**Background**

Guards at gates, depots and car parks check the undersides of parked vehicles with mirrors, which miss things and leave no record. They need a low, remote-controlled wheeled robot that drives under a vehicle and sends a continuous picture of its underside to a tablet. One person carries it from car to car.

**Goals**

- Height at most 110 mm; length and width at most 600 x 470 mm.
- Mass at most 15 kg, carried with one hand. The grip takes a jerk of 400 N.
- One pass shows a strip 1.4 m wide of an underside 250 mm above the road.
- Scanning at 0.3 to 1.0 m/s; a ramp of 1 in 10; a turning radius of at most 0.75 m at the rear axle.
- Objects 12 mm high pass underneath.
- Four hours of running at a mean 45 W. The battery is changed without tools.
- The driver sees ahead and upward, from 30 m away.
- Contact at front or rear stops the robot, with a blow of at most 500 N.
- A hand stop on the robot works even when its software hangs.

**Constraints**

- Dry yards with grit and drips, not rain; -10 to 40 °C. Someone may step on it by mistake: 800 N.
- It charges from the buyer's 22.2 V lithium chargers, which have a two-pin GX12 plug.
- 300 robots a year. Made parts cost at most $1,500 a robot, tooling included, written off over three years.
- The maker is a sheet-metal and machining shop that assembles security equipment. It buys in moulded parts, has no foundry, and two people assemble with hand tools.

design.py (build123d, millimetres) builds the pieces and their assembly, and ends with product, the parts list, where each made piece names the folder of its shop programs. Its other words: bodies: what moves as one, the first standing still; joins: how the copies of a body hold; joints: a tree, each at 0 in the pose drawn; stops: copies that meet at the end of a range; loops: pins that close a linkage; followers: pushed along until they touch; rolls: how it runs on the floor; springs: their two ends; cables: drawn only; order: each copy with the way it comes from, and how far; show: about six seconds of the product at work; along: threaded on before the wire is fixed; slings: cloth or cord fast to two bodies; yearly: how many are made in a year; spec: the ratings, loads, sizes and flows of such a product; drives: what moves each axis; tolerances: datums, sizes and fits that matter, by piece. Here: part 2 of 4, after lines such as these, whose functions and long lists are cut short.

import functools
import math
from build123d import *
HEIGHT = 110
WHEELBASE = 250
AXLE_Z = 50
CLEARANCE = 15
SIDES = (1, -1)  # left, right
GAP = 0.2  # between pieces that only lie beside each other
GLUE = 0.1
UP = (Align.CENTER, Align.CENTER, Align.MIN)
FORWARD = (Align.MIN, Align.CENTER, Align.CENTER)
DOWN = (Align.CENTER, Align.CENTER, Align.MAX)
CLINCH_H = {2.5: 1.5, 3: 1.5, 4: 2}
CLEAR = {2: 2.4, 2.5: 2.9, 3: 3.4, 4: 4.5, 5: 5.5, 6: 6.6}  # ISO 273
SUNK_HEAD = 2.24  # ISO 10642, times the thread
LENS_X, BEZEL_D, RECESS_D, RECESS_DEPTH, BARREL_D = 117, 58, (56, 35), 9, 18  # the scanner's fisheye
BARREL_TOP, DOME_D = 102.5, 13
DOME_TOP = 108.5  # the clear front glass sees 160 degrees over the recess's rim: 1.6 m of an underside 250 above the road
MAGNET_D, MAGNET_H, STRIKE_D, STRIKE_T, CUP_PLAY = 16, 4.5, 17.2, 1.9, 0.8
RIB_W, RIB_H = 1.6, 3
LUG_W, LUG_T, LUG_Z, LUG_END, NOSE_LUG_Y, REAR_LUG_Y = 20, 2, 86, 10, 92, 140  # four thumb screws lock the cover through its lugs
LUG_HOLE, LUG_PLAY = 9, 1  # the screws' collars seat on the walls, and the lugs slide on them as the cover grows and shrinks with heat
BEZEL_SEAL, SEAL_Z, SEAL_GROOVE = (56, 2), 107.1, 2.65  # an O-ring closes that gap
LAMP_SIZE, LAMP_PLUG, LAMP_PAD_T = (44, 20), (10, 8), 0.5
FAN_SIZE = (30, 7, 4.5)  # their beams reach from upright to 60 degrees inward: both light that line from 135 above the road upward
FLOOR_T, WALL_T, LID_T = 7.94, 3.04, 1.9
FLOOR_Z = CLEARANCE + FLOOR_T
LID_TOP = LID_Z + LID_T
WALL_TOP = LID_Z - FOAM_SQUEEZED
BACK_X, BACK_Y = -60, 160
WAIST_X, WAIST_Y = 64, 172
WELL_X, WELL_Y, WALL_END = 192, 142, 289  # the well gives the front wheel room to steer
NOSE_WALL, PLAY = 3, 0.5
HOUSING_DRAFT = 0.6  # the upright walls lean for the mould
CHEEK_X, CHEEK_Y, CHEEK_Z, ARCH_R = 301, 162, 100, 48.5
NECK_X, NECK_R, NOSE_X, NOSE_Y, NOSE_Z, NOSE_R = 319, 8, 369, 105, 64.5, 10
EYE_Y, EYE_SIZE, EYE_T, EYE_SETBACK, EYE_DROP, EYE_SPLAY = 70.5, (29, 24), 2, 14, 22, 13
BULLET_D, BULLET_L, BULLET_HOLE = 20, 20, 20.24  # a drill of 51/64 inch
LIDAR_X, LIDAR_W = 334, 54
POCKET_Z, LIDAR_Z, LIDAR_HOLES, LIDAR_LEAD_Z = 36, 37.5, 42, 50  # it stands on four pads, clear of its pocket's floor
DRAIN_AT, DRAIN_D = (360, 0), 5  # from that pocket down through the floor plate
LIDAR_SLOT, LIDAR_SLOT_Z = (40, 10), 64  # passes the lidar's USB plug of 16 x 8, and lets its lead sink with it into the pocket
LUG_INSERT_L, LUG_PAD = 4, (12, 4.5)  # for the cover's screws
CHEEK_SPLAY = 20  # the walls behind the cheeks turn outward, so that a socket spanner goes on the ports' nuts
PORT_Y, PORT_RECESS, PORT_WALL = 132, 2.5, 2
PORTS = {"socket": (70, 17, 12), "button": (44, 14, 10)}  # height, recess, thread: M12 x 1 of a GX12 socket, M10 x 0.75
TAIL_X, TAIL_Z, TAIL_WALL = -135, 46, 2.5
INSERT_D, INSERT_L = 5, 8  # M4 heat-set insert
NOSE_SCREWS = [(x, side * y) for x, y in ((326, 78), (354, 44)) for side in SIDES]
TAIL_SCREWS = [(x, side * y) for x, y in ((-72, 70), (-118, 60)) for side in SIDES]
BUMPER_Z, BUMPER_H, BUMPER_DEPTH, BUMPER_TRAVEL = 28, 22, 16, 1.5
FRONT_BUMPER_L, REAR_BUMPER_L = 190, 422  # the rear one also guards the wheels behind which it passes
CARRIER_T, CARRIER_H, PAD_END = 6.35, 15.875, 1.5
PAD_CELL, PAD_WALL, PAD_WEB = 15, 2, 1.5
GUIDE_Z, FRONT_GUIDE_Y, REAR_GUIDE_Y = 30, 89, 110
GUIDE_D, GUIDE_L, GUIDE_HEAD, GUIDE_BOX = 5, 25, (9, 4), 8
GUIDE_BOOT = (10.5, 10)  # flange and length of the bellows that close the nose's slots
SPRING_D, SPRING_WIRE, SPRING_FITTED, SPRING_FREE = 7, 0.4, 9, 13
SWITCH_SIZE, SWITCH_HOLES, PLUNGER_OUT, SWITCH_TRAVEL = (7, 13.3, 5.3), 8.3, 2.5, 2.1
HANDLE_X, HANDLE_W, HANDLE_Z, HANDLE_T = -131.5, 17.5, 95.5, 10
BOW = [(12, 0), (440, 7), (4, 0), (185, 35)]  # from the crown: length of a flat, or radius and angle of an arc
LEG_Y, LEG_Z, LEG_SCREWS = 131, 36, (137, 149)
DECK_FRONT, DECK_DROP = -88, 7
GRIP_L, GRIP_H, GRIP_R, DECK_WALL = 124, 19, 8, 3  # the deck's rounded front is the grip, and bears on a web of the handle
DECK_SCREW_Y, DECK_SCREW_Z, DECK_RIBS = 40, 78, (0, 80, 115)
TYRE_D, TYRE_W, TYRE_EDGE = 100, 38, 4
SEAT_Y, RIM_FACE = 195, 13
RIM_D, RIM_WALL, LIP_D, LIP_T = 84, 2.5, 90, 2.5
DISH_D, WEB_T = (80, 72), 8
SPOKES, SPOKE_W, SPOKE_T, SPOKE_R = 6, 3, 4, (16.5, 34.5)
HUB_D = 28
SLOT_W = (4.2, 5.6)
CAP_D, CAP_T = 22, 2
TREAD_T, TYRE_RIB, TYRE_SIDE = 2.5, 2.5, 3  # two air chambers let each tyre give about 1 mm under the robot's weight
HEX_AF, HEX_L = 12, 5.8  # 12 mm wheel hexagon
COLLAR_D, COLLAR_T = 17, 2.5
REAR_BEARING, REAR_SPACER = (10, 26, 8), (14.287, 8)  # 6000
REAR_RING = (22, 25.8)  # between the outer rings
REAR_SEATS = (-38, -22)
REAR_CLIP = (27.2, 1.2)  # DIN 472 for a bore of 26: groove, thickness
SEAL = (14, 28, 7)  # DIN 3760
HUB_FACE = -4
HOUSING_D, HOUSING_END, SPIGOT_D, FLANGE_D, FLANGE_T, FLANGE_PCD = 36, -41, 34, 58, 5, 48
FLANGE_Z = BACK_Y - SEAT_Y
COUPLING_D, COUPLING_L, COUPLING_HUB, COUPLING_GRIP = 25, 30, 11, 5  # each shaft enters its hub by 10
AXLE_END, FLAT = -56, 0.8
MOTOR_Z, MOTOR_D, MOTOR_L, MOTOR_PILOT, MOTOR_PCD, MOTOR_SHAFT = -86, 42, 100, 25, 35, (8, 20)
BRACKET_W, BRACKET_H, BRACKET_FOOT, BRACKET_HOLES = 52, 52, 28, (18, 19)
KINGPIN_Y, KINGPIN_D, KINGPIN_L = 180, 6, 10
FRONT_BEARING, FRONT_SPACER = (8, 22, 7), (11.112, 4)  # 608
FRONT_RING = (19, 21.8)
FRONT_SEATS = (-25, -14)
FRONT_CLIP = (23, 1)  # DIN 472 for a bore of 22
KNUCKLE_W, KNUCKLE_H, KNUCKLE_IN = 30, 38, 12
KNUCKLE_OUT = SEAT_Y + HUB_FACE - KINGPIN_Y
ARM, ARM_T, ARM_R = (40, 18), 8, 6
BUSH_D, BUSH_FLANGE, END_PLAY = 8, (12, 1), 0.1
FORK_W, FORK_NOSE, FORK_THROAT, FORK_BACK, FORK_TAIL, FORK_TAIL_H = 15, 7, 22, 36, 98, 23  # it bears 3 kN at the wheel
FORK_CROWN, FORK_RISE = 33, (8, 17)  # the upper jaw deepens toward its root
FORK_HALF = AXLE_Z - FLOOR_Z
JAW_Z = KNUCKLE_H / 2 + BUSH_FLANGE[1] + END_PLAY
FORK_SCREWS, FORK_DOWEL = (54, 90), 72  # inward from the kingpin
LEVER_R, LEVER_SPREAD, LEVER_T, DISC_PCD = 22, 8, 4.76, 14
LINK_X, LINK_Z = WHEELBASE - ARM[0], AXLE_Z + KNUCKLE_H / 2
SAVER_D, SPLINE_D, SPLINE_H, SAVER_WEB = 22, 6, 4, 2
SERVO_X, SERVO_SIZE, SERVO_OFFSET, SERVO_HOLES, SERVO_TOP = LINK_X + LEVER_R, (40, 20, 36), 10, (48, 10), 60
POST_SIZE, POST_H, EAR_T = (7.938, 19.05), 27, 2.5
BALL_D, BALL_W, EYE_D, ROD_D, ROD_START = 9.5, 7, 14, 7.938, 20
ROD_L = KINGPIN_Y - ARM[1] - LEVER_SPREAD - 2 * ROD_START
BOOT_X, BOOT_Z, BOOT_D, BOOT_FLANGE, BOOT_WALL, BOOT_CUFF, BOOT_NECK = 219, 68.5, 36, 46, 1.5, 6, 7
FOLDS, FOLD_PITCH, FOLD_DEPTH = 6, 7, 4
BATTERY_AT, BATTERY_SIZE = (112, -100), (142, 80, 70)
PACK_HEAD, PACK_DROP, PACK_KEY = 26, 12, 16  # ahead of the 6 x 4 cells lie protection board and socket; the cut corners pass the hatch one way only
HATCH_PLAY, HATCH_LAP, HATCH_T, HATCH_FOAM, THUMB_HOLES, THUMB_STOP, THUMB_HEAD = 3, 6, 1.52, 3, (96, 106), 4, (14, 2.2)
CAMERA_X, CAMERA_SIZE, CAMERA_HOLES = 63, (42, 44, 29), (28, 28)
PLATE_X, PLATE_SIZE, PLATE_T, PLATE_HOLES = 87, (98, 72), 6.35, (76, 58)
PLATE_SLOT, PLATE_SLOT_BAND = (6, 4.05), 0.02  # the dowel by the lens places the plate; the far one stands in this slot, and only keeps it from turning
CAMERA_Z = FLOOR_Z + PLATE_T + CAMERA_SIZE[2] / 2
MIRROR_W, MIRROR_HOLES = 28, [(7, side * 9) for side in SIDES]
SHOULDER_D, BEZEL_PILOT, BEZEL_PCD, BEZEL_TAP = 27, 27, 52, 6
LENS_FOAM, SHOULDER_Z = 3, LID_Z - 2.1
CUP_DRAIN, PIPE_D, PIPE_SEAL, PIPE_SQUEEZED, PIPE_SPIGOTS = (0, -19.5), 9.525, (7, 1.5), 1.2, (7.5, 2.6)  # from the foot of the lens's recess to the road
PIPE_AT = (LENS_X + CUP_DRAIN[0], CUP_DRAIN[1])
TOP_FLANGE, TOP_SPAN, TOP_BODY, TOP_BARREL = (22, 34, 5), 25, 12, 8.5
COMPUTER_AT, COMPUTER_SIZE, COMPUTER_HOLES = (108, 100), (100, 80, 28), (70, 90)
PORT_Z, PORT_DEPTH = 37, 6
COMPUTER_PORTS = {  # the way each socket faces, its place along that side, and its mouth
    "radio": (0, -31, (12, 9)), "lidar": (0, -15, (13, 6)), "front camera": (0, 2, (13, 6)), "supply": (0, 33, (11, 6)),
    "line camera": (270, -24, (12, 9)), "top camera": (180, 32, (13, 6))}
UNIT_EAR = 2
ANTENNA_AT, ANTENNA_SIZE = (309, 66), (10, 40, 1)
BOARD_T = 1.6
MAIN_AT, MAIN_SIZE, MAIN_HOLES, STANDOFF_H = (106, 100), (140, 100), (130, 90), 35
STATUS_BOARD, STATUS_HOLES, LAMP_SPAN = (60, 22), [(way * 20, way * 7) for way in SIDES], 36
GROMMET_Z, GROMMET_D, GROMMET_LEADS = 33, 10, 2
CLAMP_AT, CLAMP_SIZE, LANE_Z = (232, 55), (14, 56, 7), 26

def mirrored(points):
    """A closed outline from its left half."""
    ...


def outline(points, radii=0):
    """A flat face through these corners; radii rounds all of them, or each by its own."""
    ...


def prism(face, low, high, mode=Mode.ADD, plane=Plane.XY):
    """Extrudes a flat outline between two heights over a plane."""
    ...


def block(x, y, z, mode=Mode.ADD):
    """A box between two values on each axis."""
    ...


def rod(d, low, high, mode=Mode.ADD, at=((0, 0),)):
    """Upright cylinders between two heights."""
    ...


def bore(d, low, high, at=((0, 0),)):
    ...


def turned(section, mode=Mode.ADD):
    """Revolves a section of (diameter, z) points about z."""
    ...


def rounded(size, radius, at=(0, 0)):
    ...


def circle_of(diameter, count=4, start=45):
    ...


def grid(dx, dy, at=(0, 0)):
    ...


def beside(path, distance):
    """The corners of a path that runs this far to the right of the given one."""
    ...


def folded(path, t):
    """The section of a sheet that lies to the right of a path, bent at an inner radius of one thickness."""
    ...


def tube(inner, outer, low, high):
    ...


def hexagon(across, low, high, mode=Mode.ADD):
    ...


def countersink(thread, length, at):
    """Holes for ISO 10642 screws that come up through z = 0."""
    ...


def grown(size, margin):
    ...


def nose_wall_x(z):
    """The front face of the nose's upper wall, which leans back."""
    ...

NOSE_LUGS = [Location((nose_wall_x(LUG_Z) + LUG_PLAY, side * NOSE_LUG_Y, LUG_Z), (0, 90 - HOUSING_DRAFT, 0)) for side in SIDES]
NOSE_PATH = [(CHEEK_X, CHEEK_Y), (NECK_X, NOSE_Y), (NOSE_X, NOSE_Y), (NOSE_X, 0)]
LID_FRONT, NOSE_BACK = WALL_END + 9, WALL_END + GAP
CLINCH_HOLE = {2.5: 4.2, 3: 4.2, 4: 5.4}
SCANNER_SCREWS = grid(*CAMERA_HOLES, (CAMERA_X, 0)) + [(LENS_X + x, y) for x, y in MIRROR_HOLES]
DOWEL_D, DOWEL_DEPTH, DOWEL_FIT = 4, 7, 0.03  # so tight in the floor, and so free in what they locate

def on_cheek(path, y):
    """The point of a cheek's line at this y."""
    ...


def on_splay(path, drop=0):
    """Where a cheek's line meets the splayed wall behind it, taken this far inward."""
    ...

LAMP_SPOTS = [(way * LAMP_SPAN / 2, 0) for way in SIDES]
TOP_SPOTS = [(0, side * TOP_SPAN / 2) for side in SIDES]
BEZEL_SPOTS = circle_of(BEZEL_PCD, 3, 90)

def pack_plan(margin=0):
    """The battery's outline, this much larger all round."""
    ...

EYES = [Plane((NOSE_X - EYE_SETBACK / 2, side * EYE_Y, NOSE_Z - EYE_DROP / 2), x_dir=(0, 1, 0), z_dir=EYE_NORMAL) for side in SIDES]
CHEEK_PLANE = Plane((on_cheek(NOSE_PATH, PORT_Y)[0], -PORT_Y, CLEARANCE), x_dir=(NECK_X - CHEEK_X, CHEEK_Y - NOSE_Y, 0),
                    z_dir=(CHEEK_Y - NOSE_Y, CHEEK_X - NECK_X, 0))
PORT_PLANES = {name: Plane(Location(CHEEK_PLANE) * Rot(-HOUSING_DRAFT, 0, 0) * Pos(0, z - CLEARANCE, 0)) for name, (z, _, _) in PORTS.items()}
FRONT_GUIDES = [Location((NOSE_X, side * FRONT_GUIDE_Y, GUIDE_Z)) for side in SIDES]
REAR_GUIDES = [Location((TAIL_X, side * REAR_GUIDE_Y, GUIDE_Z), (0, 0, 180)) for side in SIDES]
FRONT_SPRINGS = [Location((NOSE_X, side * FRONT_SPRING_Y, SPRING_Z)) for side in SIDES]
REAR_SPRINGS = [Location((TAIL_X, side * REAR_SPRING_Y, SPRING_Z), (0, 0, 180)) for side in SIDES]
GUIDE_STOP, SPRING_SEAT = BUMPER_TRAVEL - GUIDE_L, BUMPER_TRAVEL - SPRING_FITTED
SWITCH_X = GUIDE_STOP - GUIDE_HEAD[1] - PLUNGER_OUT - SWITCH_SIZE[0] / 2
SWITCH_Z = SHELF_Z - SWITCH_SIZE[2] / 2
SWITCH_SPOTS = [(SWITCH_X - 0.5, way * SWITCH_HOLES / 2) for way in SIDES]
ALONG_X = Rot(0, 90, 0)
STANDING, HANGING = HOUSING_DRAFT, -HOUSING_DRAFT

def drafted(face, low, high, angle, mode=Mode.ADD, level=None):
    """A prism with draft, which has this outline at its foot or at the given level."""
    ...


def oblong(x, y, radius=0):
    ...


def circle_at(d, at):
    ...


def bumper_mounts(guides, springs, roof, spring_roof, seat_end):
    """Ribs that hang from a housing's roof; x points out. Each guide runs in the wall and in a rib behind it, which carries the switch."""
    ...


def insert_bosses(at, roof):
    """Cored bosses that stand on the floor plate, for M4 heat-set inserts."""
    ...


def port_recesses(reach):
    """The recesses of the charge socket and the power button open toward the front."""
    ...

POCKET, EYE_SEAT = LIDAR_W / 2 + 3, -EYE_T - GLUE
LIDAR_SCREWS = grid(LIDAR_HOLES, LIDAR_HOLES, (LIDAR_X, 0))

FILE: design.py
POCKET_BACK = LIDAR_X - POCKET - math.tan(math.radians(HOUSING_DRAFT)) * (LIDAR_SLOT_Z - POCKET_Z)
LIDAR_LEAD = Location((POCKET_BACK, 0, LIDAR_SLOT_Z), (0, -90 - HOUSING_DRAFT, 0))  # on the pocket's rear wall; x points up it, and z into the bay


def slot_of(size, margin=0):
    with BuildSketch() as slot:
        SlotOverall(*grown(size, margin))
    return slot.sketch


def lidar_slot(reach):
    with BuildPart() as slot:
        prism(Rot(0, 0, 90) * slot_of(LIDAR_SLOT), POCKET_BACK - reach, POCKET_BACK + 1, plane=Plane.YZ.shift_origin((0, 0, LIDAR_SLOT_Z)))
    return slot.part


@functools.cache
def nose_body(inside=False):
    """The nose as a solid, or the room in it."""
    wall = NOSE_WALL if inside else 0
    inner, wing = beside(NOSE_PATH, wall), beside(NOSE_PATH, NOSE_WALL + 0.6)
    if inside:
        start = (NOSE_BACK - 2, WELL_Y - wall - 2 * math.tan(math.radians(CHEEK_SPLAY)))
        half, radii = [start, on_splay(inner, wall), *inner[1:3]], [0, 1.5, NECK_R + wall, NOSE_R - wall]
    else:
        half = [(NOSE_BACK, WELL_Y), on_splay(wing), on_cheek(wing, CHEEK_Y), *NOSE_PATH[:3]]
        radii = [0, 1, 1.2, 1.5, NECK_R, NOSE_R]
    flat = EYE_SIZE[0] / 2 + GAP
    flank = [(flat + 2, EYE_SEAT - wall), (flat + 2 * EYE_SPLAY + 4, 24)] if inside else [(flat, EYE_SEAT), (flat + 0.3, 0), (flat + 2 * EYE_SPLAY, 24)]
    splay = [(-x, y) for x, y in reversed(flank)] + flank
    everywhere = (-CHEEK_Y - 5, CHEEK_Y + 5)
    with BuildPart() as feet:  # the cheeks' lower corners follow the front tyres
        for side in SIDES:
            drafted(oblong((NOSE_BACK - 2, CHEEK_X - 1.5), (side * (CHEEK_Y - NOSE_WALL), side * (CHEEK_Y - 0.1))), CLEARANCE, AXLE_Z, STANDING)
        prism(circle_at(2 * ARCH_R, (WHEELBASE, AXLE_Z)), *everywhere, Mode.SUBTRACT, Plane.XZ)
    with BuildPart() as body:
        drafted(outline(mirrored(half), radii + radii[::-1]), CLEARANCE, CHEEK_Z - wall, STANDING)
        if not inside:
            add(feet.part)
        drafted(oblong((NECK_X - wall, NOSE_X + 5), everywhere), NOSE_Z - wall, CHEEK_Z, HANGING, Mode.SUBTRACT)
        drafted(oblong((NOSE_BACK - 5, LID_FRONT + PLAY + wall), (-WELL_Y - 5, WELL_Y + 5)), WALL_TOP - wall, CHEEK_Z, HANGING, Mode.SUBTRACT)  # the lid's ledge
        drafted(rounded((2 * (POCKET + wall) + 1.5, 2 * (POCKET + wall)), 4 + wall, (LIDAR_X + 0.75, 0)), POCKET_Z - wall, CHEEK_Z, HANGING, Mode.SUBTRACT)
        if not inside:
            rod(6, POCKET_Z, LIDAR_Z, at=LIDAR_SCREWS)
        for eye in EYES:
            prism(outline(splay), -2 * EYE_DROP, 2 * EYE_DROP, Mode.SUBTRACT, Plane(eye.origin, x_dir=eye.x_dir, z_dir=-eye.y_dir))
    return body.part


def make_nose_housing(drilled=True):
    deck, pocket = NOSE_Z - NOSE_WALL, POCKET_Z - NOSE_WALL
    pad = Pos(*tuple(CHEEK_PLANE.origin)[:2]) * Rot(0, 0, CHEEK_PLANE.x_dir.get_angle(Vector(1, 0))) * oblong((-16, 11), (1.5, PORT_RECESS + PORT_WALL))
    with BuildPart() as nose:
        add(nose_body())
        add(nose_body(inside=True), mode=Mode.SUBTRACT)
        insert_bosses(NOSE_SCREWS, deck)
        bumper_mounts(FRONT_GUIDES, FRONT_SPRINGS, deck, pocket, -NOSE_WALL / 2)  # the springs sit in blind pockets
        drafted(pad, PORTS["button"][0] - 11, CHEEK_Z - 1, HANGING, level=CLEARANCE)  # behind socket and button
        drafted(circle_at(DRAIN_D + 3.6, DRAIN_AT), FLOOR_Z, pocket + 1, HANGING)
        for side in SIDES:  # behind the cover's lugs
            drafted(rounded((LUG_PAD[1] - 1.5, LUG_PAD[0]), 1, (nose_wall_x(LUG_Z) - LUG_PAD[1] / 2 - 0.75, side * NOSE_LUG_Y)), LUG_Z - LUG_PAD[0] / 2, CHEEK_Z - 1, HANGING)
        add(nose_body(), mode=Mode.INTERSECT)
        drafted(circle_at(DRAIN_D, DRAIN_AT), FLOOR_Z, LIDAR_Z, STANDING, Mode.SUBTRACT)
        bore(CLEAR[2.5], pocket, LIDAR_Z, LIDAR_SCREWS)
        add([port_recesses(5), lidar_slot(NOSE_WALL + 1)], mode=Mode.SUBTRACT)
        if drilled:
            with Locations(*NOSE_LUGS):
                bore(INSERT_D, -LUG_PLAY - LUG_PAD[1] - 1, 0)
            with Locations(*EYES):
                bore(BULLET_HOLE, EYE_SEAT - NOSE_WALL - 1, 0)
            for name, (_, _, size) in PORTS.items():
                with Locations(PORT_PLANES[name]):
                    bore(size + PLAY, -PORT_RECESS - PORT_WALL - 1, 0)
    return nose.part


def make_nose_lens():
    with BuildPart() as lens:
        prism(rounded(EYE_SIZE, 1), 0, EYE_T)
    return lens.part


@functools.cache
def tail_body(wall=0, top=TAIL_Z):
    """The tail as a solid, this much smaller all round."""
    with BuildPart() as body:
        drafted(oblong((TAIL_X + wall, BACK_X - GAP - wall), (wall - WAIST_Y, WAIST_Y - wall), 0 if wall else 1.5), CLEARANCE, top, STANDING)
    return body.part


def make_tail_housing():
    roof = TAIL_Z - TAIL_WALL
    with BuildPart() as wells:  # the handle's legs pass through the top
        for side in SIDES:
            block((TAIL_X, HANDLE_X + HANDLE_W + PLAY), (side * (LEG_Y - PLAY), side * WAIST_Y), (LEG_Z, TAIL_Z))
        add(tail_body(TAIL_WALL), mode=Mode.INTERSECT)
    with BuildPart() as tail:
        add(tail_body())
        add([tail_body(TAIL_WALL, roof), wells.part], mode=Mode.SUBTRACT)
        drafted(oblong((BACK_X - 2 * TAIL_WALL, BACK_X + 1), (-BACK_Y - PLAY, BACK_Y + PLAY)), CLEARANCE, roof, STANDING, Mode.SUBTRACT)
        insert_bosses(TAIL_SCREWS, roof)
        bumper_mounts(REAR_GUIDES, REAR_SPRINGS, roof, roof, SPRING_SEAT + 1)
        for y in (-REAR_GUIDE_Y + 20, 0, REAR_GUIDE_Y - 20):  # ribs
            drafted(oblong((TAIL_X + 1, BACK_X - 1), (y - RIB_W / 2, y + RIB_W / 2)), roof - 6, roof + 1, HANGING)
    return tail.part


def bow(drop, sweep=None):
    """Half the handle's arch, this far under its top face, as (start, middle, end) of each flat and arc; sweep is the last arc's angle."""
    here, heading, parts = Vector(0, HANDLE_Z - drop), 0, []
    for size, angle in [*BOW[:-1], (BOW[-1][0], sweep or BOW[-1][1])]:
        if angle:
            arm = Vector(0, size - drop).rotate(Axis.Z, heading)
            points = [here - arm + arm.rotate(Axis.Z, -angle * k / 2) for k in range(3)]
        else:
            points = [here + Vector(size * k / 2, 0).rotate(Axis.Z, heading) for k in range(3)]
        parts.append([(p.X, p.Y) for p in points])
        here, heading = points[-1], heading - angle
    return parts


def draw_bow(parts):
    for (_, angle), points in zip(BOW, parts):
        ThreePointArc(*points) if angle else Line(points[0], points[2])


def sweep_to(drop, z):
    """The last arc's angle at which the arch comes down to this height."""
    radius, start = BOW[-1][0] - drop, sum(angle for _, angle in BOW[:-1])
    centre = bow(drop)[-1][0][1] - radius * math.cos(math.radians(start))
    return math.degrees(math.acos((z - centre) / radius)) - start


def arch(drop, z, low, radius=0):
    """The face under the arch, this far below the handle's top; from the height z it drops straight to low."""
    parts = bow(drop, sweep_to(drop, z))
    crown, end = parts[0][0], parts[-1][2]
    with BuildSketch() as face:
        with BuildLine():
            draw_bow(parts)
            Polyline(end, *([(end[0], low)] if low < z else []), (0, low), crown)
        make_face()
        if radius:
            fillet(face.vertices().sort_by_distance((*end, 0))[0], radius)
        mirror(about=Plane.YZ)
    return face.sketch


WEB_Z = HANDLE_Z - DECK_DROP - GRIP_H
DECK_SPOTS = [(side * DECK_SCREW_Y, DECK_SCREW_Z) for side in SIDES]


def handle_profile():
    run = 2 * (HANDLE_Z - WEB_Z)
    with BuildSketch() as opening:
        add(arch(HANDLE_T, LEG_Z, LEG_Z, 5))
        add(outline([(-GRIP_L / 2, WEB_Z), (GRIP_L / 2, WEB_Z), (GRIP_L / 2 + run, HANDLE_Z), (-GRIP_L / 2 - run, HANDLE_Z)]), mode=Mode.SUBTRACT)  # the web
        fillet(opening.vertices().group_by(Axis.Y)[-1] + opening.vertices().filter_by_position(Axis.Y, WEB_Z - GAP, WEB_Z + GAP), 12)
    with BuildSketch() as profile:
        add(arch(0, TAIL_Z + 1.5, FLOOR_Z))
        add(opening.sketch, mode=Mode.SUBTRACT)
        with Locations((0, FLOOR_Z)):
            Rectangle(2 * LEG_Y, 2 * (LEG_Z - FLOOR_Z + 1), mode=Mode.SUBTRACT)
    return profile.sketch


def make_handle():
    """x runs across the robot, y up and z forward."""
    with BuildPart() as handle:
        prism(handle_profile(), 0, HANDLE_W)
        bore(CLEAR[4], 0, HANDLE_W, DECK_SPOTS)
        with Locations(Plane((0, 0, HANDLE_W / 2), x_dir=(1, 0, 0), z_dir=(0, 1, 0))):
            bore(5, FLOOR_Z, LEG_Z, [(side * y, 0) for side in SIDES for y in LEG_SCREWS])
    return handle.part


@functools.cache
def deck_body(wall=0):
    """The deck as a solid in the handle's frame, or the room in it, which is open toward the handle."""
    slope, depth, radius = math.tan(math.radians(HOUSING_DRAFT)), DECK_FRONT - HANDLE_X - HANDLE_W - wall, GRIP_R - wall
    section = outline([(0, -wall), (depth, -wall - slope * depth), (depth, wall + slope * depth - GRIP_H), (0, wall - GRIP_H)], [0, radius, radius, 0])
    with BuildPart() as body:
        with BuildLine() as path:
            draw_bow(bow(DECK_DROP, sweep_to(DECK_DROP, TAIL_Z - 1)))
        sweep(Plane((0, HANDLE_Z - DECK_DROP, HANDLE_W), x_dir=(0, 0, 1), z_dir=(-1, 0, 0)) * section, path.wire())
        split(bisect_by=Plane((0, TAIL_Z + PLAY + wall, HANDLE_W), z_dir=(0, 1, -slope)))
        mirror(about=Plane.YZ)
    return body.part


def make_rear_deck():
    """Fingers hook round its rounded front, and press it onto the handle's web."""
    roof, across = DECK_FRONT - HANDLE_X - DECK_WALL, (TAIL_Z, HANDLE_Z)
    with BuildPart() as room:
        add(deck_body(DECK_WALL))
        for x in (*DECK_RIBS, DECK_SCREW_Y):
            drafted(oblong((x - RIB_W / 2, x + RIB_W / 2), across), HANDLE_W, roof + 1, HANGING, Mode.SUBTRACT)
        drafted(circle_at(INSERT_D + 4, DECK_SPOTS[0]), HANDLE_W, roof + 1, HANGING, Mode.SUBTRACT)
        split(bisect_by=Plane.YZ)
        mirror(about=Plane.YZ)
    with BuildPart() as deck:
        add(deck_body())
        add(room.part, mode=Mode.SUBTRACT)
        for spot in DECK_SPOTS:
            drafted(circle_at(INSERT_D - 0.3, spot), HANDLE_W, roof, STANDING, Mode.SUBTRACT)
        bore(INSERT_D, HANDLE_W, HANDLE_W + INSERT_L, DECK_SPOTS)
    return deck.part


# Bumpers, with x pointing out from the carrier's back

def carrier(length, guide_y):
    with BuildPart() as bar:
        Box(CARRIER_T, length - 2 * PAD_END, CARRIER_H, align=FORWARD)
        with Locations(*(Location((0, side * guide_y, GUIDE_Z - BUMPER_Z)) * ALONG_X for side in SIDES)):
            bore(4, 0, CARRIER_T)
    return bar.part


def make_front_carrier():
    return carrier(FRONT_BUMPER_L, FRONT_GUIDE_Y)


def make_rear_carrier():
    return carrier(REAR_BUMPER_L, REAR_GUIDE_Y)


def pad(length):
    with BuildPart() as rubber:
        Box(BUMPER_DEPTH, length, BUMPER_H, align=FORWARD)
        Box(CARRIER_T + GLUE, length - 2 * PAD_END + GAP, CARRIER_H + GAP, align=FORWARD, mode=Mode.SUBTRACT)
        cells = round(length / PAD_CELL)
        pitch = (length - 2 * PAD_WALL + PAD_WEB) / cells
        with GridLocations(1, pitch, 1, cells):  # thin walls of 40 Shore A that fold by 7 mm
            Box(BUMPER_DEPTH - PAD_WALL, pitch - PAD_WEB, BUMPER_H - 2 * PAD_WALL, align=FORWARD, mode=Mode.SUBTRACT)
    return rubber.part


def make_front_pad():
    return pad(FRONT_BUMPER_L)


def make_rear_pad():
    return pad(REAR_BUMPER_L)


def make_bumper_spring():
    return tube(SPRING_D - 2 * SPRING_WIRE, SPRING_D, 0, SPRING_FITTED)


# Wheels

RIM_BACK = RIM_FACE - TYRE_W + 1
RIM_BORE = RIM_D - 2 * RIM_WALL
HEX_HOLE = HEX_AF + 0.05


def spoke_window():
    """The opening between two pairs of spokes, of which one lies along x."""
    inner, outer = SPOKE_R
    flank = [(r, width / 2 + SPOKE_W) for r, width in zip(SPOKE_R, SLOT_W)]
    start, way = Vector(flank[0]), Vector(flank[1]) - Vector(flank[0])
    middle = Plane(origin=(0, 0, 0), z_dir=Vector(0, 1).rotate(Axis.Z, 180 / SPOKES))
    apex = start - way * (start.dot(middle.z_dir) / way.dot(middle.z_dir))
    far = start + way * 2
    other = far - middle.z_dir * 2 * far.dot(middle.z_dir)
    with BuildSketch() as window:
        add(outline([(p.X, p.Y) for p in (apex, far, other)]))
        Circle(outer, mode=Mode.INTERSECT)
        Circle(inner, mode=Mode.SUBTRACT)
        fillet(window.vertices(), 2.5)
    return window.sketch


def spoke_slot():
    """The slit in a pair of spokes."""
    ends = [(SPOKE_R[0] + 1.5, SLOT_W[0] / 2), (SPOKE_R[1] - 0.3, SLOT_W[1] / 2)]
    return outline(mirrored(ends), 1.7)


def make_rim():
    lip, seat = RIM_FACE - LIP_T, WEB_T - CAP_T
    with BuildPart() as rim:
        turned([(0, 0), (HUB_D, 0), (HUB_D, WEB_T - SPOKE_T), (RIM_BORE - 1, WEB_T - SPOKE_T), (RIM_BORE - 1, 0), (RIM_BORE, 0), (RIM_BORE, RIM_BACK),
                (RIM_D - 1, RIM_BACK), (RIM_D, RIM_BACK + 0.5), (RIM_D, lip), (LIP_D, lip), (LIP_D, RIM_FACE - 0.5),
                (LIP_D - 1, RIM_FACE), (DISH_D[0], RIM_FACE), (DISH_D[1], WEB_T), (CAP_D + 0.5, WEB_T), (CAP_D + 0.5, seat), (0, seat)])
        with BuildSketch() as openings:
            with PolarLocations(0, SPOKES):
                add([spoke_window(), spoke_slot()])
        extrude(openings.sketch, WEB_T, dir=(0, 0, 1), mode=Mode.SUBTRACT)
        hexagon(HEX_HOLE, 0, WEB_T, Mode.SUBTRACT)
    return rim.part


def tyre_chambers():
    """Two rings of air, which the rim closes."""
    back, lip, middle = RIM_FACE - TYRE_W, RIM_FACE - LIP_T, RIM_FACE - TYRE_W / 2
    with BuildPart() as chambers:
        for ends in ((back + TYRE_SIDE, middle - TYRE_RIB / 2), (middle + TYRE_RIB / 2, lip - TYRE_RIB)):
            revolve(Plane.XZ * oblong((RIM_D / 2 - 1, TYRE_D / 2 - TREAD_T), ends, [0, 2, 2, 0]), Axis.Z)
    return chambers.part


def make_tyre():
    back, lip, inner = RIM_FACE - TYRE_W, RIM_FACE - LIP_T - GLUE, RIM_D / 2 + GLUE
    section = [(inner, back), (TYRE_D / 2, back), (TYRE_D / 2, RIM_FACE), (LIP_D / 2 + GLUE, RIM_FACE), (LIP_D / 2 + GLUE, lip), (inner, lip)]
    with BuildPart() as tyre:
        revolve(Plane.XZ * outline(section, [0, TYRE_EDGE, TYRE_EDGE, 0, 0, 0]), Axis.Z)
        add(tyre_chambers(), mode=Mode.SUBTRACT)
    return tyre.part


def make_hub_washer():
    with BuildPart() as washer:
        turned([(CLEAR[6], 0), (CAP_D, 0), (CAP_D, CAP_T - 0.4), (CAP_D - 0.8, CAP_T), (CLEAR[6], CAP_T)])
    return washer.part


HEX_D = 14  # turned size of the hexagon's blank
HUB_TAP = 11  # depth of the M6 hole
FRONT_END, END_TAP = FRONT_SEATS[0] + 0.3, 11


def axle_section(bearing, seats, neck, end):
    """An axle's outside, from its inner end out to the hexagon."""
    shoulder = seats[1] + bearing[2]
    return [(bearing[0] - 1, end), (bearing[0], end + 0.5), (bearing[0], shoulder), (neck - 1, shoulder), (neck, shoulder + 1), (neck, -COLLAR_T),
            (COLLAR_D, -COLLAR_T), (COLLAR_D, 0), (HEX_D, 0), (HEX_D, HEX_L - 1), (HEX_D - 2, HEX_L)]


REAR_AXLE = axle_section(REAR_BEARING, REAR_SEATS, SEAL[0], AXLE_END)
FRONT_AXLE = axle_section(FRONT_BEARING, FRONT_SEATS, 12, FRONT_END)
FLAT_L = 9


def axle(section):
    with BuildPart() as waste:
        rod(COLLAR_D + 1, 0, HEX_L)
        hexagon(HEX_AF, 0, HEX_L, Mode.SUBTRACT)
    with BuildPart() as shaft:
        turned([(0, section[0][1]), *section, (0, HEX_L)])
        add(waste.part, mode=Mode.SUBTRACT)
        bore(6, HEX_L - HUB_TAP, HEX_L)
    return shaft.part


def make_rear_axle():
    with BuildPart() as shaft:
        add(axle(REAR_AXLE))
        block((REAR_BEARING[0] / 2 - FLAT, 10), (-10, 10), (AXLE_END, AXLE_END + FLAT_L), Mode.SUBTRACT)  # for the set screw
    return shaft.part


def make_front_axle():
    with BuildPart() as shaft:
        add(axle(FRONT_AXLE))
        bore(5, FRONT_END, FRONT_END + END_TAP)
    return shaft.part


def make_rear_spacer():
    return tube(REAR_BEARING[0] + GAP, REAR_SPACER[0], 0, REAR_SPACER[1])


def make_front_spacer():
    return tube(FRONT_BEARING[0] + GAP, FRONT_SPACER[0], 0, FRONT_SPACER[1])

def make_rear_distance_ring():
    return tube(*REAR_RING, 0, REAR_SPACER[1])


def make_front_distance_ring():
    return tube(*FRONT_RING, 0, FRONT_SPACER[1])


# The rear drive

REAR_GROOVE = REAR_SEATS[1] + REAR_BEARING[2]
HOUSING_OUTSIDE = [(SPIGOT_D - 1, HOUSING_END), (SPIGOT_D, HOUSING_END + 0.5), (SPIGOT_D, FLANGE_Z), (FLANGE_D, FLANGE_Z), (FLANGE_D, FLANGE_Z + FLANGE_T - 0.5),
                   (FLANGE_D - 1, FLANGE_Z + FLANGE_T), (HOUSING_D, FLANGE_Z + FLANGE_T), (HOUSING_D, HUB_FACE - 0.5), (HOUSING_D - 1, HUB_FACE)]
HOUSING_BORE = [(SEAL[1] + 1, HUB_FACE), (SEAL[1], HUB_FACE - 1), (SEAL[1], HUB_FACE - SEAL[2]), (REAR_BEARING[1] + 0.6, HUB_FACE - SEAL[2]),
                (REAR_BEARING[1], HUB_FACE - SEAL[2] - 0.3), (REAR_BEARING[1], REAR_SEATS[0]), (REAR_BEARING[1] - 4, REAR_SEATS[0]), (REAR_BEARING[1] - 4, HOUSING_END)]


def make_bearing_housing():
    with BuildPart() as housing:
        turned(HOUSING_OUTSIDE + HOUSING_BORE)
        bore(REAR_CLIP[0], REAR_GROOVE, REAR_GROOVE + REAR_CLIP[1] + 0.1)
        bore(CLEAR[4], FLANGE_Z, FLANGE_Z + FLANGE_T, circle_of(FLANGE_PCD))
    return housing.part


BRACKET_PATH = [(0, BRACKET_H), (0, 0), (-BRACKET_FOOT, 0)]


def make_motor_bracket():
    """The motor lies against y = 0 and the foot points to -y."""
    with BuildPart() as bracket:
        prism(folded(BRACKET_PATH, WALL_T), -BRACKET_W / 2, BRACKET_W / 2, plane=Plane.YZ)
        bore(CLEAR[4], 0, WALL_T, [(way * BRACKET_HOLES[0], -BRACKET_HOLES[1]) for way in SIDES])
        with Locations(Location((0, 0, FORK_HALF), (90, 0, 0))):
            bore(MOTOR_PILOT + GAP, 0, WALL_T)
            bore(CLEAR[4], 0, WALL_T, circle_of(MOTOR_PCD))
    return bracket.part


# The steering

KNUCKLE_SEAT = SEAT_Y + FRONT_SEATS[0] - KINGPIN_Y
KNUCKLE_GROOVE = SEAT_Y + FRONT_SEATS[1] + FRONT_BEARING[2] - KINGPIN_Y
KNUCKLE_R = 2


def knuckle_plan():
    half, (x, y) = KNUCKLE_W / 2, ARM
    corners = [(half, KNUCKLE_OUT), (-half, KNUCKLE_OUT), (-half, -4), (-x - ARM_R, -y + ARM_R - 1), (-x - ARM_R, -y - ARM_R), (-x + 4, -y - ARM_R),
               (-half - 3, -KNUCKLE_IN), (half, -KNUCKLE_IN)]
    return outline(corners, [KNUCKLE_R, KNUCKLE_R, 6, ARM_R, ARM_R, ARM_R, 8, KNUCKLE_R])


def make_left_knuckle():
    """The kingpins' axis is z, and the axle's is y."""
    half = KNUCKLE_H / 2
    with BuildPart() as knuckle:
        prism(knuckle_plan(), -half, half)
        block((-KNUCKLE_W / 2, -2 * ARM[0]), (-ARM[0], ARM[0]), (-half, half - ARM_T), Mode.SUBTRACT)
        bore(5, -half, half)
        bore(4, -half, half, [(-ARM[0], -ARM[1])])
        with Locations(Rot(-90, 0, 0)):
            bore(FRONT_BEARING[1] - 3, -KNUCKLE_IN, KNUCKLE_OUT)
            bore(FRONT_BEARING[1], KNUCKLE_SEAT, KNUCKLE_OUT)
            bore(FRONT_CLIP[0], KNUCKLE_GROOVE, KNUCKLE_GROOVE + FRONT_CLIP[1] + 0.1)
            with Locations((0, 0, KNUCKLE_OUT)):
                Cone(FRONT_BEARING[1] / 2, FRONT_BEARING[1] / 2 + 0.4, 0.4, align=DOWN, mode=Mode.SUBTRACT)
    return knuckle.part


def make_right_knuckle():
    with BuildPart() as knuckle:
        mirror(make_left_knuckle(), Plane.XZ)
    return knuckle.part


def fork_profile():
    """Outward from the kingpin, and up from the axle."""
    tail = FORK_TAIL_H - FORK_HALF
    corners = [(-FORK_TAIL, -FORK_HALF), (FORK_NOSE, -FORK_HALF), (FORK_NOSE, -JAW_Z), (-FORK_THROAT, -JAW_Z), (-FORK_THROAT, JAW_Z), (FORK_NOSE, JAW_Z),
               (FORK_NOSE, FORK_HALF), (-FORK_RISE[0], FORK_HALF), (-FORK_RISE[1], FORK_CROWN), (-FORK_BACK, FORK_CROWN), (-FORK_BACK, tail), (-FORK_TAIL, tail)]
    return outline(corners, [1, 1, 1, 3.5, 3.5, 1, 1, 5, 5, 8, 3.5, 1])


def make_steering_fork():
    with BuildPart() as fork:
        prism(fork_profile(), -FORK_W / 2, FORK_W / 2)
        with Locations(Rot(-90, 0, 0)):
            bore(BUSH_D, -FORK_HALF, FORK_HALF)
            bore(CLEAR[5], -FORK_HALF, 0, [(-y, 0) for y in FORK_SCREWS])
            bore(DOWEL_D + DOWEL_FIT, -FORK_HALF, 0, [(-FORK_DOWEL, 0)])
    return fork.part


LEVER_EYES = [(-LEVER_R, side * LEVER_SPREAD) for side in SIDES]


def lever_plan():
    return outline(mirrored([(-LEVER_R - 6, LEVER_SPREAD + 6.5), (11, 11)]), [6, 8, 8, 6])


def make_steering_lever():
    with BuildPart() as lever:
        prism(lever_plan(), 0, LEVER_T)
        bore(CLEAR[3], 0, LEVER_T, circle_of(DISC_PCD))
        bore(CLEAR[4], 0, LEVER_T, LEVER_EYES)
    return lever.part


def make_servo_post():
    with BuildPart() as post:
        Box(*POST_SIZE, POST_H, align=UP)
        bore(CLEAR[3], 0, POST_H, [(0, side * SERVO_HOLES[1] / 2) for side in SIDES])
    return post.part


ROD_TAP = 17


def make_tie_rod():
    with BuildPart() as link:
        rod(ROD_D, 0, ROD_L)
        chamfer(link.edges().filter_by(GeomType.CIRCLE), 0.4)
        bore(4, 0, ROD_TAP)
        bore(4, ROD_L - ROD_TAP, ROD_L)
    return link.part


BOOT_OFFSET = Vector(LINK_X - BOOT_X, LINK_Z + BALL_W / 2 - BOOT_Z)
BOOT_L = 2 * BOOT_CUFF + (FOLDS + 1) * FOLD_PITCH


def boot_body(wall):
    """A bellows as a solid, this much larger than the room in it. Its folds shrink and step along x, from the wall's window to the rod."""
    count = 2 * FOLDS + 1
    folds = [(BOOT_D - k - k % 2 * (2 * FOLD_DEPTH - 1), BOOT_OFFSET.length * k / count, BOOT_CUFF + k * FOLD_PITCH / 2) for k in range(count)]
    with BuildPart() as body:
        for d, x, z in [(BOOT_D, 0, 0), *folds, *((BOOT_NECK, BOOT_OFFSET.length, z) for z in (BOOT_L - BOOT_CUFF, BOOT_L))]:
            with BuildSketch(Plane.XY.offset(z)), Locations((x, 0)):
                Circle(d / 2 + wall)
        loft(ruled=True)
    return body.part


def make_rod_boot():
    with BuildPart() as boot:
        add(boot_body(BOOT_WALL))
        rod(BOOT_FLANGE, 0, BOOT_WALL)
        add(boot_body(0), mode=Mode.SUBTRACT)
    return boot.part


# Optics and boards

PLATE_SINKS = [(x - PLATE_X, y) for x, y in SCANNER_SCREWS]
PLATE_PIPE, PLATE_PIPE_D = (PIPE_AT[0] - PLATE_X, PIPE_AT[1]), 10.5
PLATE_PIN_AT, PLATE_SLOT_AT = grid(*PLATE_HOLES)[1:3]
PLATE_SLOT_PLACE = Pos(*PLATE_SLOT_AT) * Rot(0, 0, math.degrees(math.atan2(-PLATE_HOLES[1], PLATE_HOLES[0])))  # along the line through both dowels
PLATE_FLANKS = [list((PLATE_SLOT_PLACE * Pos(0, side * PLATE_SLOT[1] / 2, PLATE_T / 2)).position) for side in SIDES]


def plate_slot():
    return PLATE_SLOT_PLACE * slot_of(PLATE_SLOT)


def make_camera_plate():  # carries the camera and the foot of its lens
    spots = grid(*PLATE_HOLES)
    with BuildPart() as plate:
        prism(rounded(PLATE_SIZE, 4), 0, PLATE_T)
        countersink(3, PLATE_T, PLATE_SINKS)
        bore(CLEAR[4], 0, PLATE_T, spots[::3])
        bore(DOWEL_D + DOWEL_FIT, 0, PLATE_T, [PLATE_PIN_AT])
        prism(plate_slot(), 0, PLATE_T, Mode.SUBTRACT)
        bore(PLATE_PIPE_D, 0, PLATE_T, [PLATE_PIPE])
    return plate.part


BEZEL_H = HEIGHT - LID_TOP
BEZEL_BORE = BARREL_D + 1.5  # the lens stands on the floor, and only its gasket touches the bezel
BEZEL_BACK = [(BEZEL_PILOT - 0.8, -LID_T), (BEZEL_PILOT, 0.4 - LID_T), (BEZEL_PILOT, 0), (BEZEL_D, 0)]  # its pilot centres it in the lid
BEZEL_CONE = [(RECESS_D[0], BEZEL_H), (RECESS_D[1], BEZEL_H - RECESS_DEPTH), (BEZEL_BORE, BEZEL_H - RECESS_DEPTH)]
BEZEL_GROOVE = [SEAL_Z - LID_TOP + way * SEAL_GROOVE / 2 for way in SIDES]


def make_lens_bezel():
    with BuildPart() as bezel:
        turned([(BEZEL_BORE, -LID_T), *BEZEL_BACK, (BEZEL_D, BEZEL_H), *BEZEL_CONE])
        add(tube(BEZEL_SEAL[0], BEZEL_D + 1, *BEZEL_GROOVE), mode=Mode.SUBTRACT)
        bore(3, 0, BEZEL_TAP, BEZEL_SPOTS)
        bore(DRAIN_D, 0, BEZEL_H, [CUP_DRAIN])
    return bezel.part


def board(size, holes, d):
    with BuildPart() as plate:
        prism(rounded(size, 2), 0, BOARD_T)
        bore(d, 0, BOARD_T, holes)
    return plate.part


def make_main_board():
    return board(MAIN_SIZE, grid(*MAIN_HOLES), 3.2)


def make_status_board():
    return board(STATUS_BOARD, STATUS_HOLES, 2.7)


def make_lamp_board():
    return board(LAMP_SIZE, LAMP_SPOTS, 2.7)


# Bought parts

KEY = {2.5: 1.5, 3: 2, 4: 2.5, 5: 3, 6: 4}


def button_screw(d, length):  # ISO 7380
    head, high = {2.5: (4.7, 1.4), 3: (5.7, 1.65), 4: (7.6, 2.2), 5: (9.5, 2.75), 6: (10.5, 3.3)}[d]
    with BuildPart() as screw:
        turned([(0, -length), (d, -length), (d, 0), (head, 0), (head, 0.15 * high), (0.85 * head, 0.55 * high), (0.55 * head, high), (0, high)])
        hexagon(KEY[d], 0.4 * high, high, Mode.SUBTRACT)
    return screw.part


def cap_screw(d, length):  # ISO 4762
    head, key = {3: (5.5, 2.5), 4: (7, 3), 5: (8.5, 4)}[d]
    with BuildPart() as screw:
        turned([(0, -length), (d, -length), (d, 0), (head, 0), (head, d), (0, d)])
        hexagon(key, 0.45 * d, d, Mode.SUBTRACT)
    return screw.part


def sunk_screw(d, length):  # ISO 10642
    cone = (SUNK_HEAD - 1) * d / 2
    with BuildPart() as screw:
        turned([(0, -length), (d, -length), (d, -cone), (SUNK_HEAD * d, 0), (0, 0)])
        hexagon(KEY[d], -0.45 * d, 0, Mode.SUBTRACT)
    return screw.part


def shoulder_screw(d, length, head, thread, tip):  # ground, with a short thread; z = 0 at the shoulder
    with BuildPart() as screw:
        turned([(0, -tip), (thread, -tip), (thread, 0), (d - 0.03, 0), (d - 0.03, length), (head[0], length), (head[0], length + head[1]), (0, length + head[1])])
        hexagon(d / 2, length + head[1] - 2, length + head[1], Mode.SUBTRACT)
    return screw.part


def stepped(*steps, hole=0):
    """A round part from (diameter, from z, to z) steps."""
    with BuildPart() as part:
        for step in steps:
            rod(*step)
        if hole:
            bore(hole, min(step[1] for step in steps), max(step[2] for step in steps))
    return part.part


def nut(across, d, high):
    with BuildPart() as part:
        hexagon(across, 0, high)
        bore(d, 0, high)
    return part.part


def standoff(across, d, high):
    with BuildPart() as part:
        hexagon(across, 0, high)
        rod(d, -STUD_L, 0)
        bore(d, high - SOCKET_L, high)
    return part.part


STUD_L, SOCKET_L = 7, 10
RACE_D = {REAR_BEARING: 15.1, FRONT_BEARING: 12.5}


def inner_ring(bearing):
    return tube(bearing[0], RACE_D[bearing], 0, bearing[2])


def outer_ring(bearing):
    return tube(RACE_D[bearing] + 0.1, bearing[1], 0, bearing[2])


def circlip(groove, t):  # DIN 472
    with BuildPart() as clip:
        add(tube(groove - 4.6, groove, 0, t))
        block((0, groove), (-3, 3), (0, t), Mode.SUBTRACT)
    return clip.part


def make_lip_seal():
    inner, outer, wide = SEAL
    with BuildPart() as seal:
        turned([(outer + GAP, 0), (outer + GAP, wide), (inner + 1, wide), (inner, 2), (inner + 2, 1), (inner + 4, wide - 2), (outer - 3, wide - 2), (outer - 3, 0)])
    return seal.part


def grommet(wall, d, leads):
    """Its waist is drawn free: the hole squeezes it, and shuts its bores on the leads."""
    with BuildPart() as part:
        add(stepped((GROMMET_D + 2, -1.5, 0), (GROMMET_D + 0.8, 0, wall), (GROMMET_D + 4, wall, wall + 1.5)))
        bore(d, -1.5, wall + 1.5, leads)
    return part.part


def make_lidar_grommet():
    """Slit along its length, it goes round the lead and is pressed into the slot from the bay. Its waist is drawn free."""
    wall = NOSE_WALL + GLUE
    with BuildPart() as part:
        for margin, low, high in ((1.7, -1.5, 0), (0.7, 0, wall), (2.5, wall, wall + 1.5)):
            prism(slot_of(LIDAR_SLOT, margin), low, high)
        bore(3, -1.5, wall + 1.5, [(LIDAR_LEAD_Z - LIDAR_SLOT_Z, 0)])
    return part.part


def o_ring(bore_d, cord):
    with BuildPart() as ring:
        Torus((bore_d + cord) / 2, cord / 2)
    return ring.part


def make_guide_boot():
    """A thin bellows; its flange lies on z = 0 and its neck grips the guide."""
    flange, length = GUIDE_BOOT
    folds = [(8, 0), (8, 1.5), (6.2, 3), (8, 4.5), (6.2, 6), (7.4, 7.5), (GUIDE_D - 0.03, 8.5), (GUIDE_D - 0.03, length)]
    with BuildPart() as boot:
        turned([*folds, *((d + 1, z) for d, z in folds[:0:-1]), (9, 0.6), (flange, 0.6), (flange, 0)])
    return boot.part


def make_drive_motor():
    """The gearbox's face is on z = 0; the encoder's cap and its socket are at the far end."""
    with BuildPart() as motor:
        rod(MOTOR_D, -40, 0)
        rod(MOTOR_D - 2, 16 - MOTOR_L, -40)
        rod(MOTOR_D - 4, -MOTOR_L, 16 - MOTOR_L)
        block((0, MOTOR_D / 2), (-9, 9), (3 - MOTOR_L, 13 - MOTOR_L))
        rod(MOTOR_PILOT, 0, 2)
        bore(MOTOR_SHAFT[0] + GLUE, -12, 2)
        bore(4, -9, 0, circle_of(MOTOR_PCD))
    return motor.part


def make_motor_shaft():
    d, length = MOTOR_SHAFT
    with BuildPart() as shaft:
        rod(d, -11.9, length)
        block((d / 2 - 1, d), (-d, d), (5, length), Mode.SUBTRACT)
    return shaft.part


def make_coupling():
    with BuildPart() as coupling:
        rod(COUPLING_D, 0, COUPLING_L)
        bore(MOTOR_SHAFT[0] + 0.02, 0, COUPLING_HUB)
        bore(REAR_BEARING[0] + 0.02, COUPLING_L - COUPLING_HUB, COUPLING_L)
        for z in (COUPLING_HUB, COUPLING_L - COUPLING_HUB - 0.4):
            add(tube(COUPLING_D - 2, COUPLING_D, z, z + 0.4), mode=Mode.SUBTRACT)
        with Locations(*(Pos(0, 0, z) * ALONG_X for z in (COUPLING_GRIP, COUPLING_L - COUPLING_GRIP))):
            bore(4, 0, COUPLING_D)
    return coupling.part


SERVO_EAR_Z = FLOOR_Z + POST_H - SERVO_TOP
LEVER_Z = LINK_Z + BALL_W
SAVER_H = LEVER_Z - SERVO_TOP


def make_servo():
    """Its shaft stands on the origin, on the case's top."""
    length, width, high = SERVO_SIZE
    with BuildPart() as servo:
        prism(rounded((length, width), 1.5, (SERVO_OFFSET, 0)), -high, 0)
        prism(rounded((length + 14, width - 1), 1.5, (SERVO_OFFSET, 0)), SERVO_EAR_Z, SERVO_EAR_Z + EAR_T)
        bore(CLEAR[3], SERVO_EAR_Z, SERVO_EAR_Z + EAR_T, grid(*SERVO_HOLES, (SERVO_OFFSET, 0)))
        bore(SPLINE_D + 0.1, -8, 0)
    return servo.part


def make_servo_shaft():
    with BuildPart() as shaft:
        rod(SPLINE_D, -7.9, SPLINE_H)
        bore(3, SPLINE_H - 8, SPLINE_H)
    return shaft.part


def make_servo_saver():
    with BuildPart() as saver:
        rod(SAVER_D, 0.5, SAVER_H)
        bore(SPLINE_D - 0.04, 0, SPLINE_H)
        bore(CLEAR[3], SPLINE_H, SAVER_H)
        bore(6.5, SPLINE_H + SAVER_WEB, SAVER_H)
        bore(3, SAVER_H - 7, SAVER_H, circle_of(DISC_PCD))
    return saver.part


SHANK = (12, 30)


def make_rod_end():
    """Its shank points along y."""
    with BuildPart() as eye:
        rod(EYE_D, -2.5, 2.5)
        with Locations(Rot(-90, 0, 0)):
            rod(4.8, 4, SHANK[0])
            rod(4, *SHANK)
        Sphere(BALL_D / 2 + 0.03, mode=Mode.SUBTRACT)
    return eye.part


def make_rod_ball():
    with BuildPart() as ball:
        Sphere(BALL_D / 2)
        rod(BALL_D + 1, -BALL_W / 2, BALL_W / 2, Mode.INTERSECT)
        bore(4.05, -BALL_W, BALL_W)
    return ball.part


def make_bumper_switch():
    with BuildPart() as switch:
        with Locations((SWITCH_X, 0, 0)):
            Box(*SWITCH_SIZE)
        bore(2.4, -5, 5, SWITCH_SPOTS)
        with Locations(ALONG_X):
            bore(3.7, SWITCH_X - 1.5, 0)
    return switch.part


def make_switch_plunger():
    with BuildPart() as plunger:
        with Locations(ALONG_X):
            rod(3.6, SWITCH_X + 0.5, GUIDE_STOP - GUIDE_HEAD[1])
    return plunger.part


def make_lidar():
    with BuildPart() as lidar:
        prism(rounded((LIDAR_W, LIDAR_W), 8), 0, 26)
        fillet(lidar.edges().group_by(Axis.Z)[-1], 2)
        turned([(0, 26), (LIDAR_W - 8, 26), (LIDAR_W - 8, 49), (LIDAR_W - 12, 51), (0, 51)])
        bore(2.5, 0, 7, grid(LIDAR_HOLES, LIDAR_HOLES))
    return lidar.part


def make_bullet():
    """The front camera and its light come in the same round case."""
    with BuildPart() as bullet:
        turned([(0, -BULLET_L), (BULLET_D, -BULLET_L), (BULLET_D, 0), (BULLET_D - 3, 0), (BULLET_D - 9, -2), (0, -1)])
    return bullet.part


C_MOUNT = (25.4, 4)  # 1-32 UN
LENS_REACH = LENS_X - CAMERA_X - CAMERA_SIZE[0] / 2
SWIVEL_D, SWIVEL_L, SWIVEL_NECK = 28, 9, 21
LOCK_X = SWIVEL_L / 2 + 0.5 - LENS_REACH


def make_line_camera():
    """It looks along x; the two plugs at its back point to the left."""
    length, width, high = CAMERA_SIZE
    with BuildPart() as camera:
        Box(*CAMERA_SIZE)
        fillet(camera.edges().filter_by(Axis.X), 2)
        for z in (-7, 7):
            block((-length / 2, -length / 2 - 12), (-8, 14), (z - 5, z + 5))
        bore(3, -high / 2, 7 - high / 2, grid(*CAMERA_HOLES))
        with Locations(ALONG_X):
            bore(C_MOUNT[0], length / 2 - C_MOUNT[1] - 2, length / 2)
    return camera.part


def make_scan_lens():
    """A fisheye that looks up, over a 45 degree mirror at the origin. Its foot is screwed to the camera plate, and a gasket on its shoulder seals it to the bezel."""
    top, shoulder, half, foot = BARREL_TOP - CAMERA_Z, SHOULDER_Z - CAMERA_Z, MIRROR_W / 2, -CAMERA_SIZE[2] / 2
    with BuildPart() as lens:
        block((-half, half), (-half, half), (foot, half))
        turned([(0, half), (SHOULDER_D, half), (SHOULDER_D, shoulder), (BARREL_D, shoulder), (BARREL_D, top - 0.8),
                (BARREL_D - 1.6, top), (DOME_D + 1, top), (DOME_D, top - 0.5), (0, top - 0.5)])
        with Locations(ALONG_X):
            rod(27, SWIVEL_L - LENS_REACH, -half)
            rod(SWIVEL_NECK, -LENS_REACH, -half)
            rod(SWIVEL_NECK + 2, -LENS_REACH - 3, -LENS_REACH + 1)
        bore(3, foot, foot + 7, MIRROR_HOLES)
    return lens.part


def make_lens_swivel():
    """The C-mount is a captive ring that turns on the lens: it screws home while the lens stays upright, and a set screw locks it."""
    with BuildPart() as ring:
        with Locations(ALONG_X):
            rod(SWIVEL_D, -LENS_REACH, SWIVEL_L - LENS_REACH)
            rod(C_MOUNT[0], -LENS_REACH - C_MOUNT[1], -LENS_REACH)
            bore(SWIVEL_NECK + 0.04, -LENS_REACH, 0)
            bore(SWIVEL_NECK + 2.1, -LENS_REACH - C_MOUNT[1], -LENS_REACH + 1)
        bore(3, 0, SWIVEL_D, [(LOCK_X, 0)])
    return ring.part


def make_scan_glass():
    high = DOME_TOP - BARREL_TOP + 0.5
    with BuildPart() as glass:
        with Locations((0, 0, high - DOME_D / 2)):
            Sphere(DOME_D / 2)
        split(bisect_by=Plane.XY)
    return glass.part


def make_fan_lens():
    """A bar that arches over a lamp's row of LEDs."""
    length, width, high = FAN_SIZE
    with BuildPart() as lens:
        prism(oblong((-width / 2, width / 2), (0, high), [0, 0, 3, 3]), -length / 2, length / 2, plane=Plane.YZ)
        block((-length, length), (-2.5, 2.5), (0, 1.5), Mode.SUBTRACT)
    return lens.part


def make_top_camera():
    """Its flange lies under the lid, and its barrel ends close under the small window."""
    top, flange = TOP_BARREL, -TOP_FLANGE[2]
    with BuildPart() as camera:
        prism(rounded(TOP_FLANGE[:2], 3), flange, 0)
        prism(rounded((BARREL_D, BARREL_D), 2), flange - TOP_BODY, flange)
        turned([(0, 0), (BARREL_D, 0), (BARREL_D, top - 1), (BARREL_D - 2, top), (BARREL_D - 6, top), (BARREL_D - 8, top - 1), (0, top - 0.5)])
        bore(2.5, flange, 0, TOP_SPOTS)
    return camera.part


def cased(size, holes, thread):
    """An electronic unit with two mounting flanges."""
    with BuildPart() as unit:
        prism(rounded(size[:2], 3), 0, size[2])
        prism(rounded((size[0], holes[1] + 2.5 * thread), 3), 0, UNIT_EAR)
        bore(CLEAR[thread], 0, UNIT_EAR, grid(*holes))
    return unit.part


def computer_port(name):
    """The floor of a socket in the computer's side; x points out."""
    way, along, _ = COMPUTER_PORTS[name]
    return Rot(0, 0, way) * Pos(COMPUTER_SIZE[way % 180 > 0] / 2 - PORT_DEPTH, along, PORT_Z - FLOOR_Z)


def make_computer():
    """Its heat leaves through its base, which lies on the floor plate in thermal paste."""
    with BuildPart() as computer:
        add(cased(COMPUTER_SIZE, COMPUTER_HOLES, 4))
        for name, (_, _, mouth) in COMPUTER_PORTS.items():
            with Locations(computer_port(name)):
                Box(PORT_DEPTH, *mouth, align=FORWARD, mode=Mode.SUBTRACT)
    return computer.part


PLUG_SIZE, PLUG_X = (14, 18, 10), (BATTERY_SIZE[0] - PACK_HEAD) / 2


def make_battery():
    length, width, high = BATTERY_SIZE
    with BuildPart() as pack:
        prism(pack_plan(), 0, high)
        chamfer(pack.edges().group_by(Axis.Z)[0], 2)
        block((length / 2 - PACK_HEAD, length), (-width, width), (high - PACK_DROP, high), Mode.SUBTRACT)  # room for the plug, and for fingers beside it
        prism(rounded((5, 10), 1, (PLUG_X, 0)), high - PACK_DROP - 7, high, Mode.SUBTRACT)
        prism(rounded((80, 20), 2, (-PACK_HEAD / 2, 0)), high, high + 1)  # lifting strap
    return pack.part


def make_thumb_screw():
    """Its D-ring lies folded round the head."""
    d, high = THUMB_HEAD
    with BuildPart() as screw:
        add(stepped((d, 0, high), (3, -6, 0)))
        add(tube(d - 4.5, d - 3.5, 0.6, high), mode=Mode.SUBTRACT)
    return screw.part


COVER_THREAD = 10


def make_cover_screw():  # DIN 464
    return stepped((4, -COVER_THREAD, 0), (8, 0, 6), (16, 6, 9.5))


def make_battery_plug():
    with BuildPart() as plug:
        prism(rounded(PLUG_SIZE[:2], 2), 0, PLUG_SIZE[2])
        prism(rounded((5.04, 10.04), 1), -6, 0)
    return plug.part


def make_pot_magnet():
    with BuildPart() as magnet:
        rod(MAGNET_D, 0, MAGNET_H)
        with Locations(Location((0, 0, MAGNET_H - 0.5), (180, 0, 0))):
            countersink(3, MAGNET_H, [(0, 0)])
            bore(SUNK_HEAD * 3, -0.5, 0)
    return magnet.part


def make_antenna():
    with BuildPart() as antenna:
        Box(*ANTENNA_SIZE, align=DOWN)
    return antenna.part


def make_cable_clamp():
    length, width, high = CLAMP_SIZE
    with BuildPart() as clamp:
        Box(*CLAMP_SIZE, align=UP)
        block((-length, length), (3 - width / 2, width / 2 - 3), (1, high - 2), Mode.SUBTRACT)
    return clamp.part


def clinch_nut(thread):
    return stepped(({4: 7.9}.get(thread, 6.3), 0, CLINCH_H[thread]), (CLINCH_HOLE[thread], -0.9, 0), hole=thread)


# Where things sit

def spots(at, z, turn=(0, 0, 0)):
    return [Location((x, y, z), turn) for x, y in at]


def along(places, z, turn=(0, 0, 0)):
    return [place * Location((0, 0, z), turn) for place in places]


def ring_of(places, diameter, z, turn=(0, 0, 0)):
    return [place * spot for place in places for spot in spots(circle_of(diameter), z, turn)]


FLIP = (180, 0, 0)
REAR_HUBS = [Location((0, side * SEAT_Y, AXLE_Z), (-90 * side, 0, -90 * side)) for side in SIDES]  # their x points up
FRONT_HUBS = [Location((WHEELBASE, side * SEAT_Y, AXLE_Z), (-90 * side, 0, 0)) for side in SIDES]
HUBS = REAR_HUBS + FRONT_HUBS
KINGPINS = [Location((WHEELBASE, side * KINGPIN_Y, AXLE_Z)) for side in SIDES]
KINGPIN_ENDS = [pin * Rot(*turn) for pin in KINGPINS for turn in ((0, 0, 0), FLIP)]
BALL_Z = LINK_Z + BALL_W / 2
BALL_SPOTS = [(LINK_X, side * y) for side in SIDES for y in (LEVER_SPREAD, KINGPIN_Y - ARM[1])]
ROD_ENDS = [Location((x, y, BALL_Z), (0, 0, turn)) for (x, y), turn in zip(BALL_SPOTS, (0, 180, 180, 0))]
BOOTS = [Location(Plane((BOOT_X, side * (WELL_Y - WALL_T), BOOT_Z), x_dir=(BOOT_OFFSET.X, 0, BOOT_OFFSET.Y), z_dir=(0, -side, 0))) for side in SIDES]
GUIDES, SPRINGS = FRONT_GUIDES + REAR_GUIDES, FRONT_SPRINGS + REAR_SPRINGS
SWITCHES = along(GUIDES, SWITCH_Z)
FRONT_BUMPER = Location((NOSE_X + BUMPER_TRAVEL, 0, BUMPER_Z))
REAR_BUMPER = Location((TAIL_X - BUMPER_TRAVEL, 0, BUMPER_Z), (0, 0, 180))
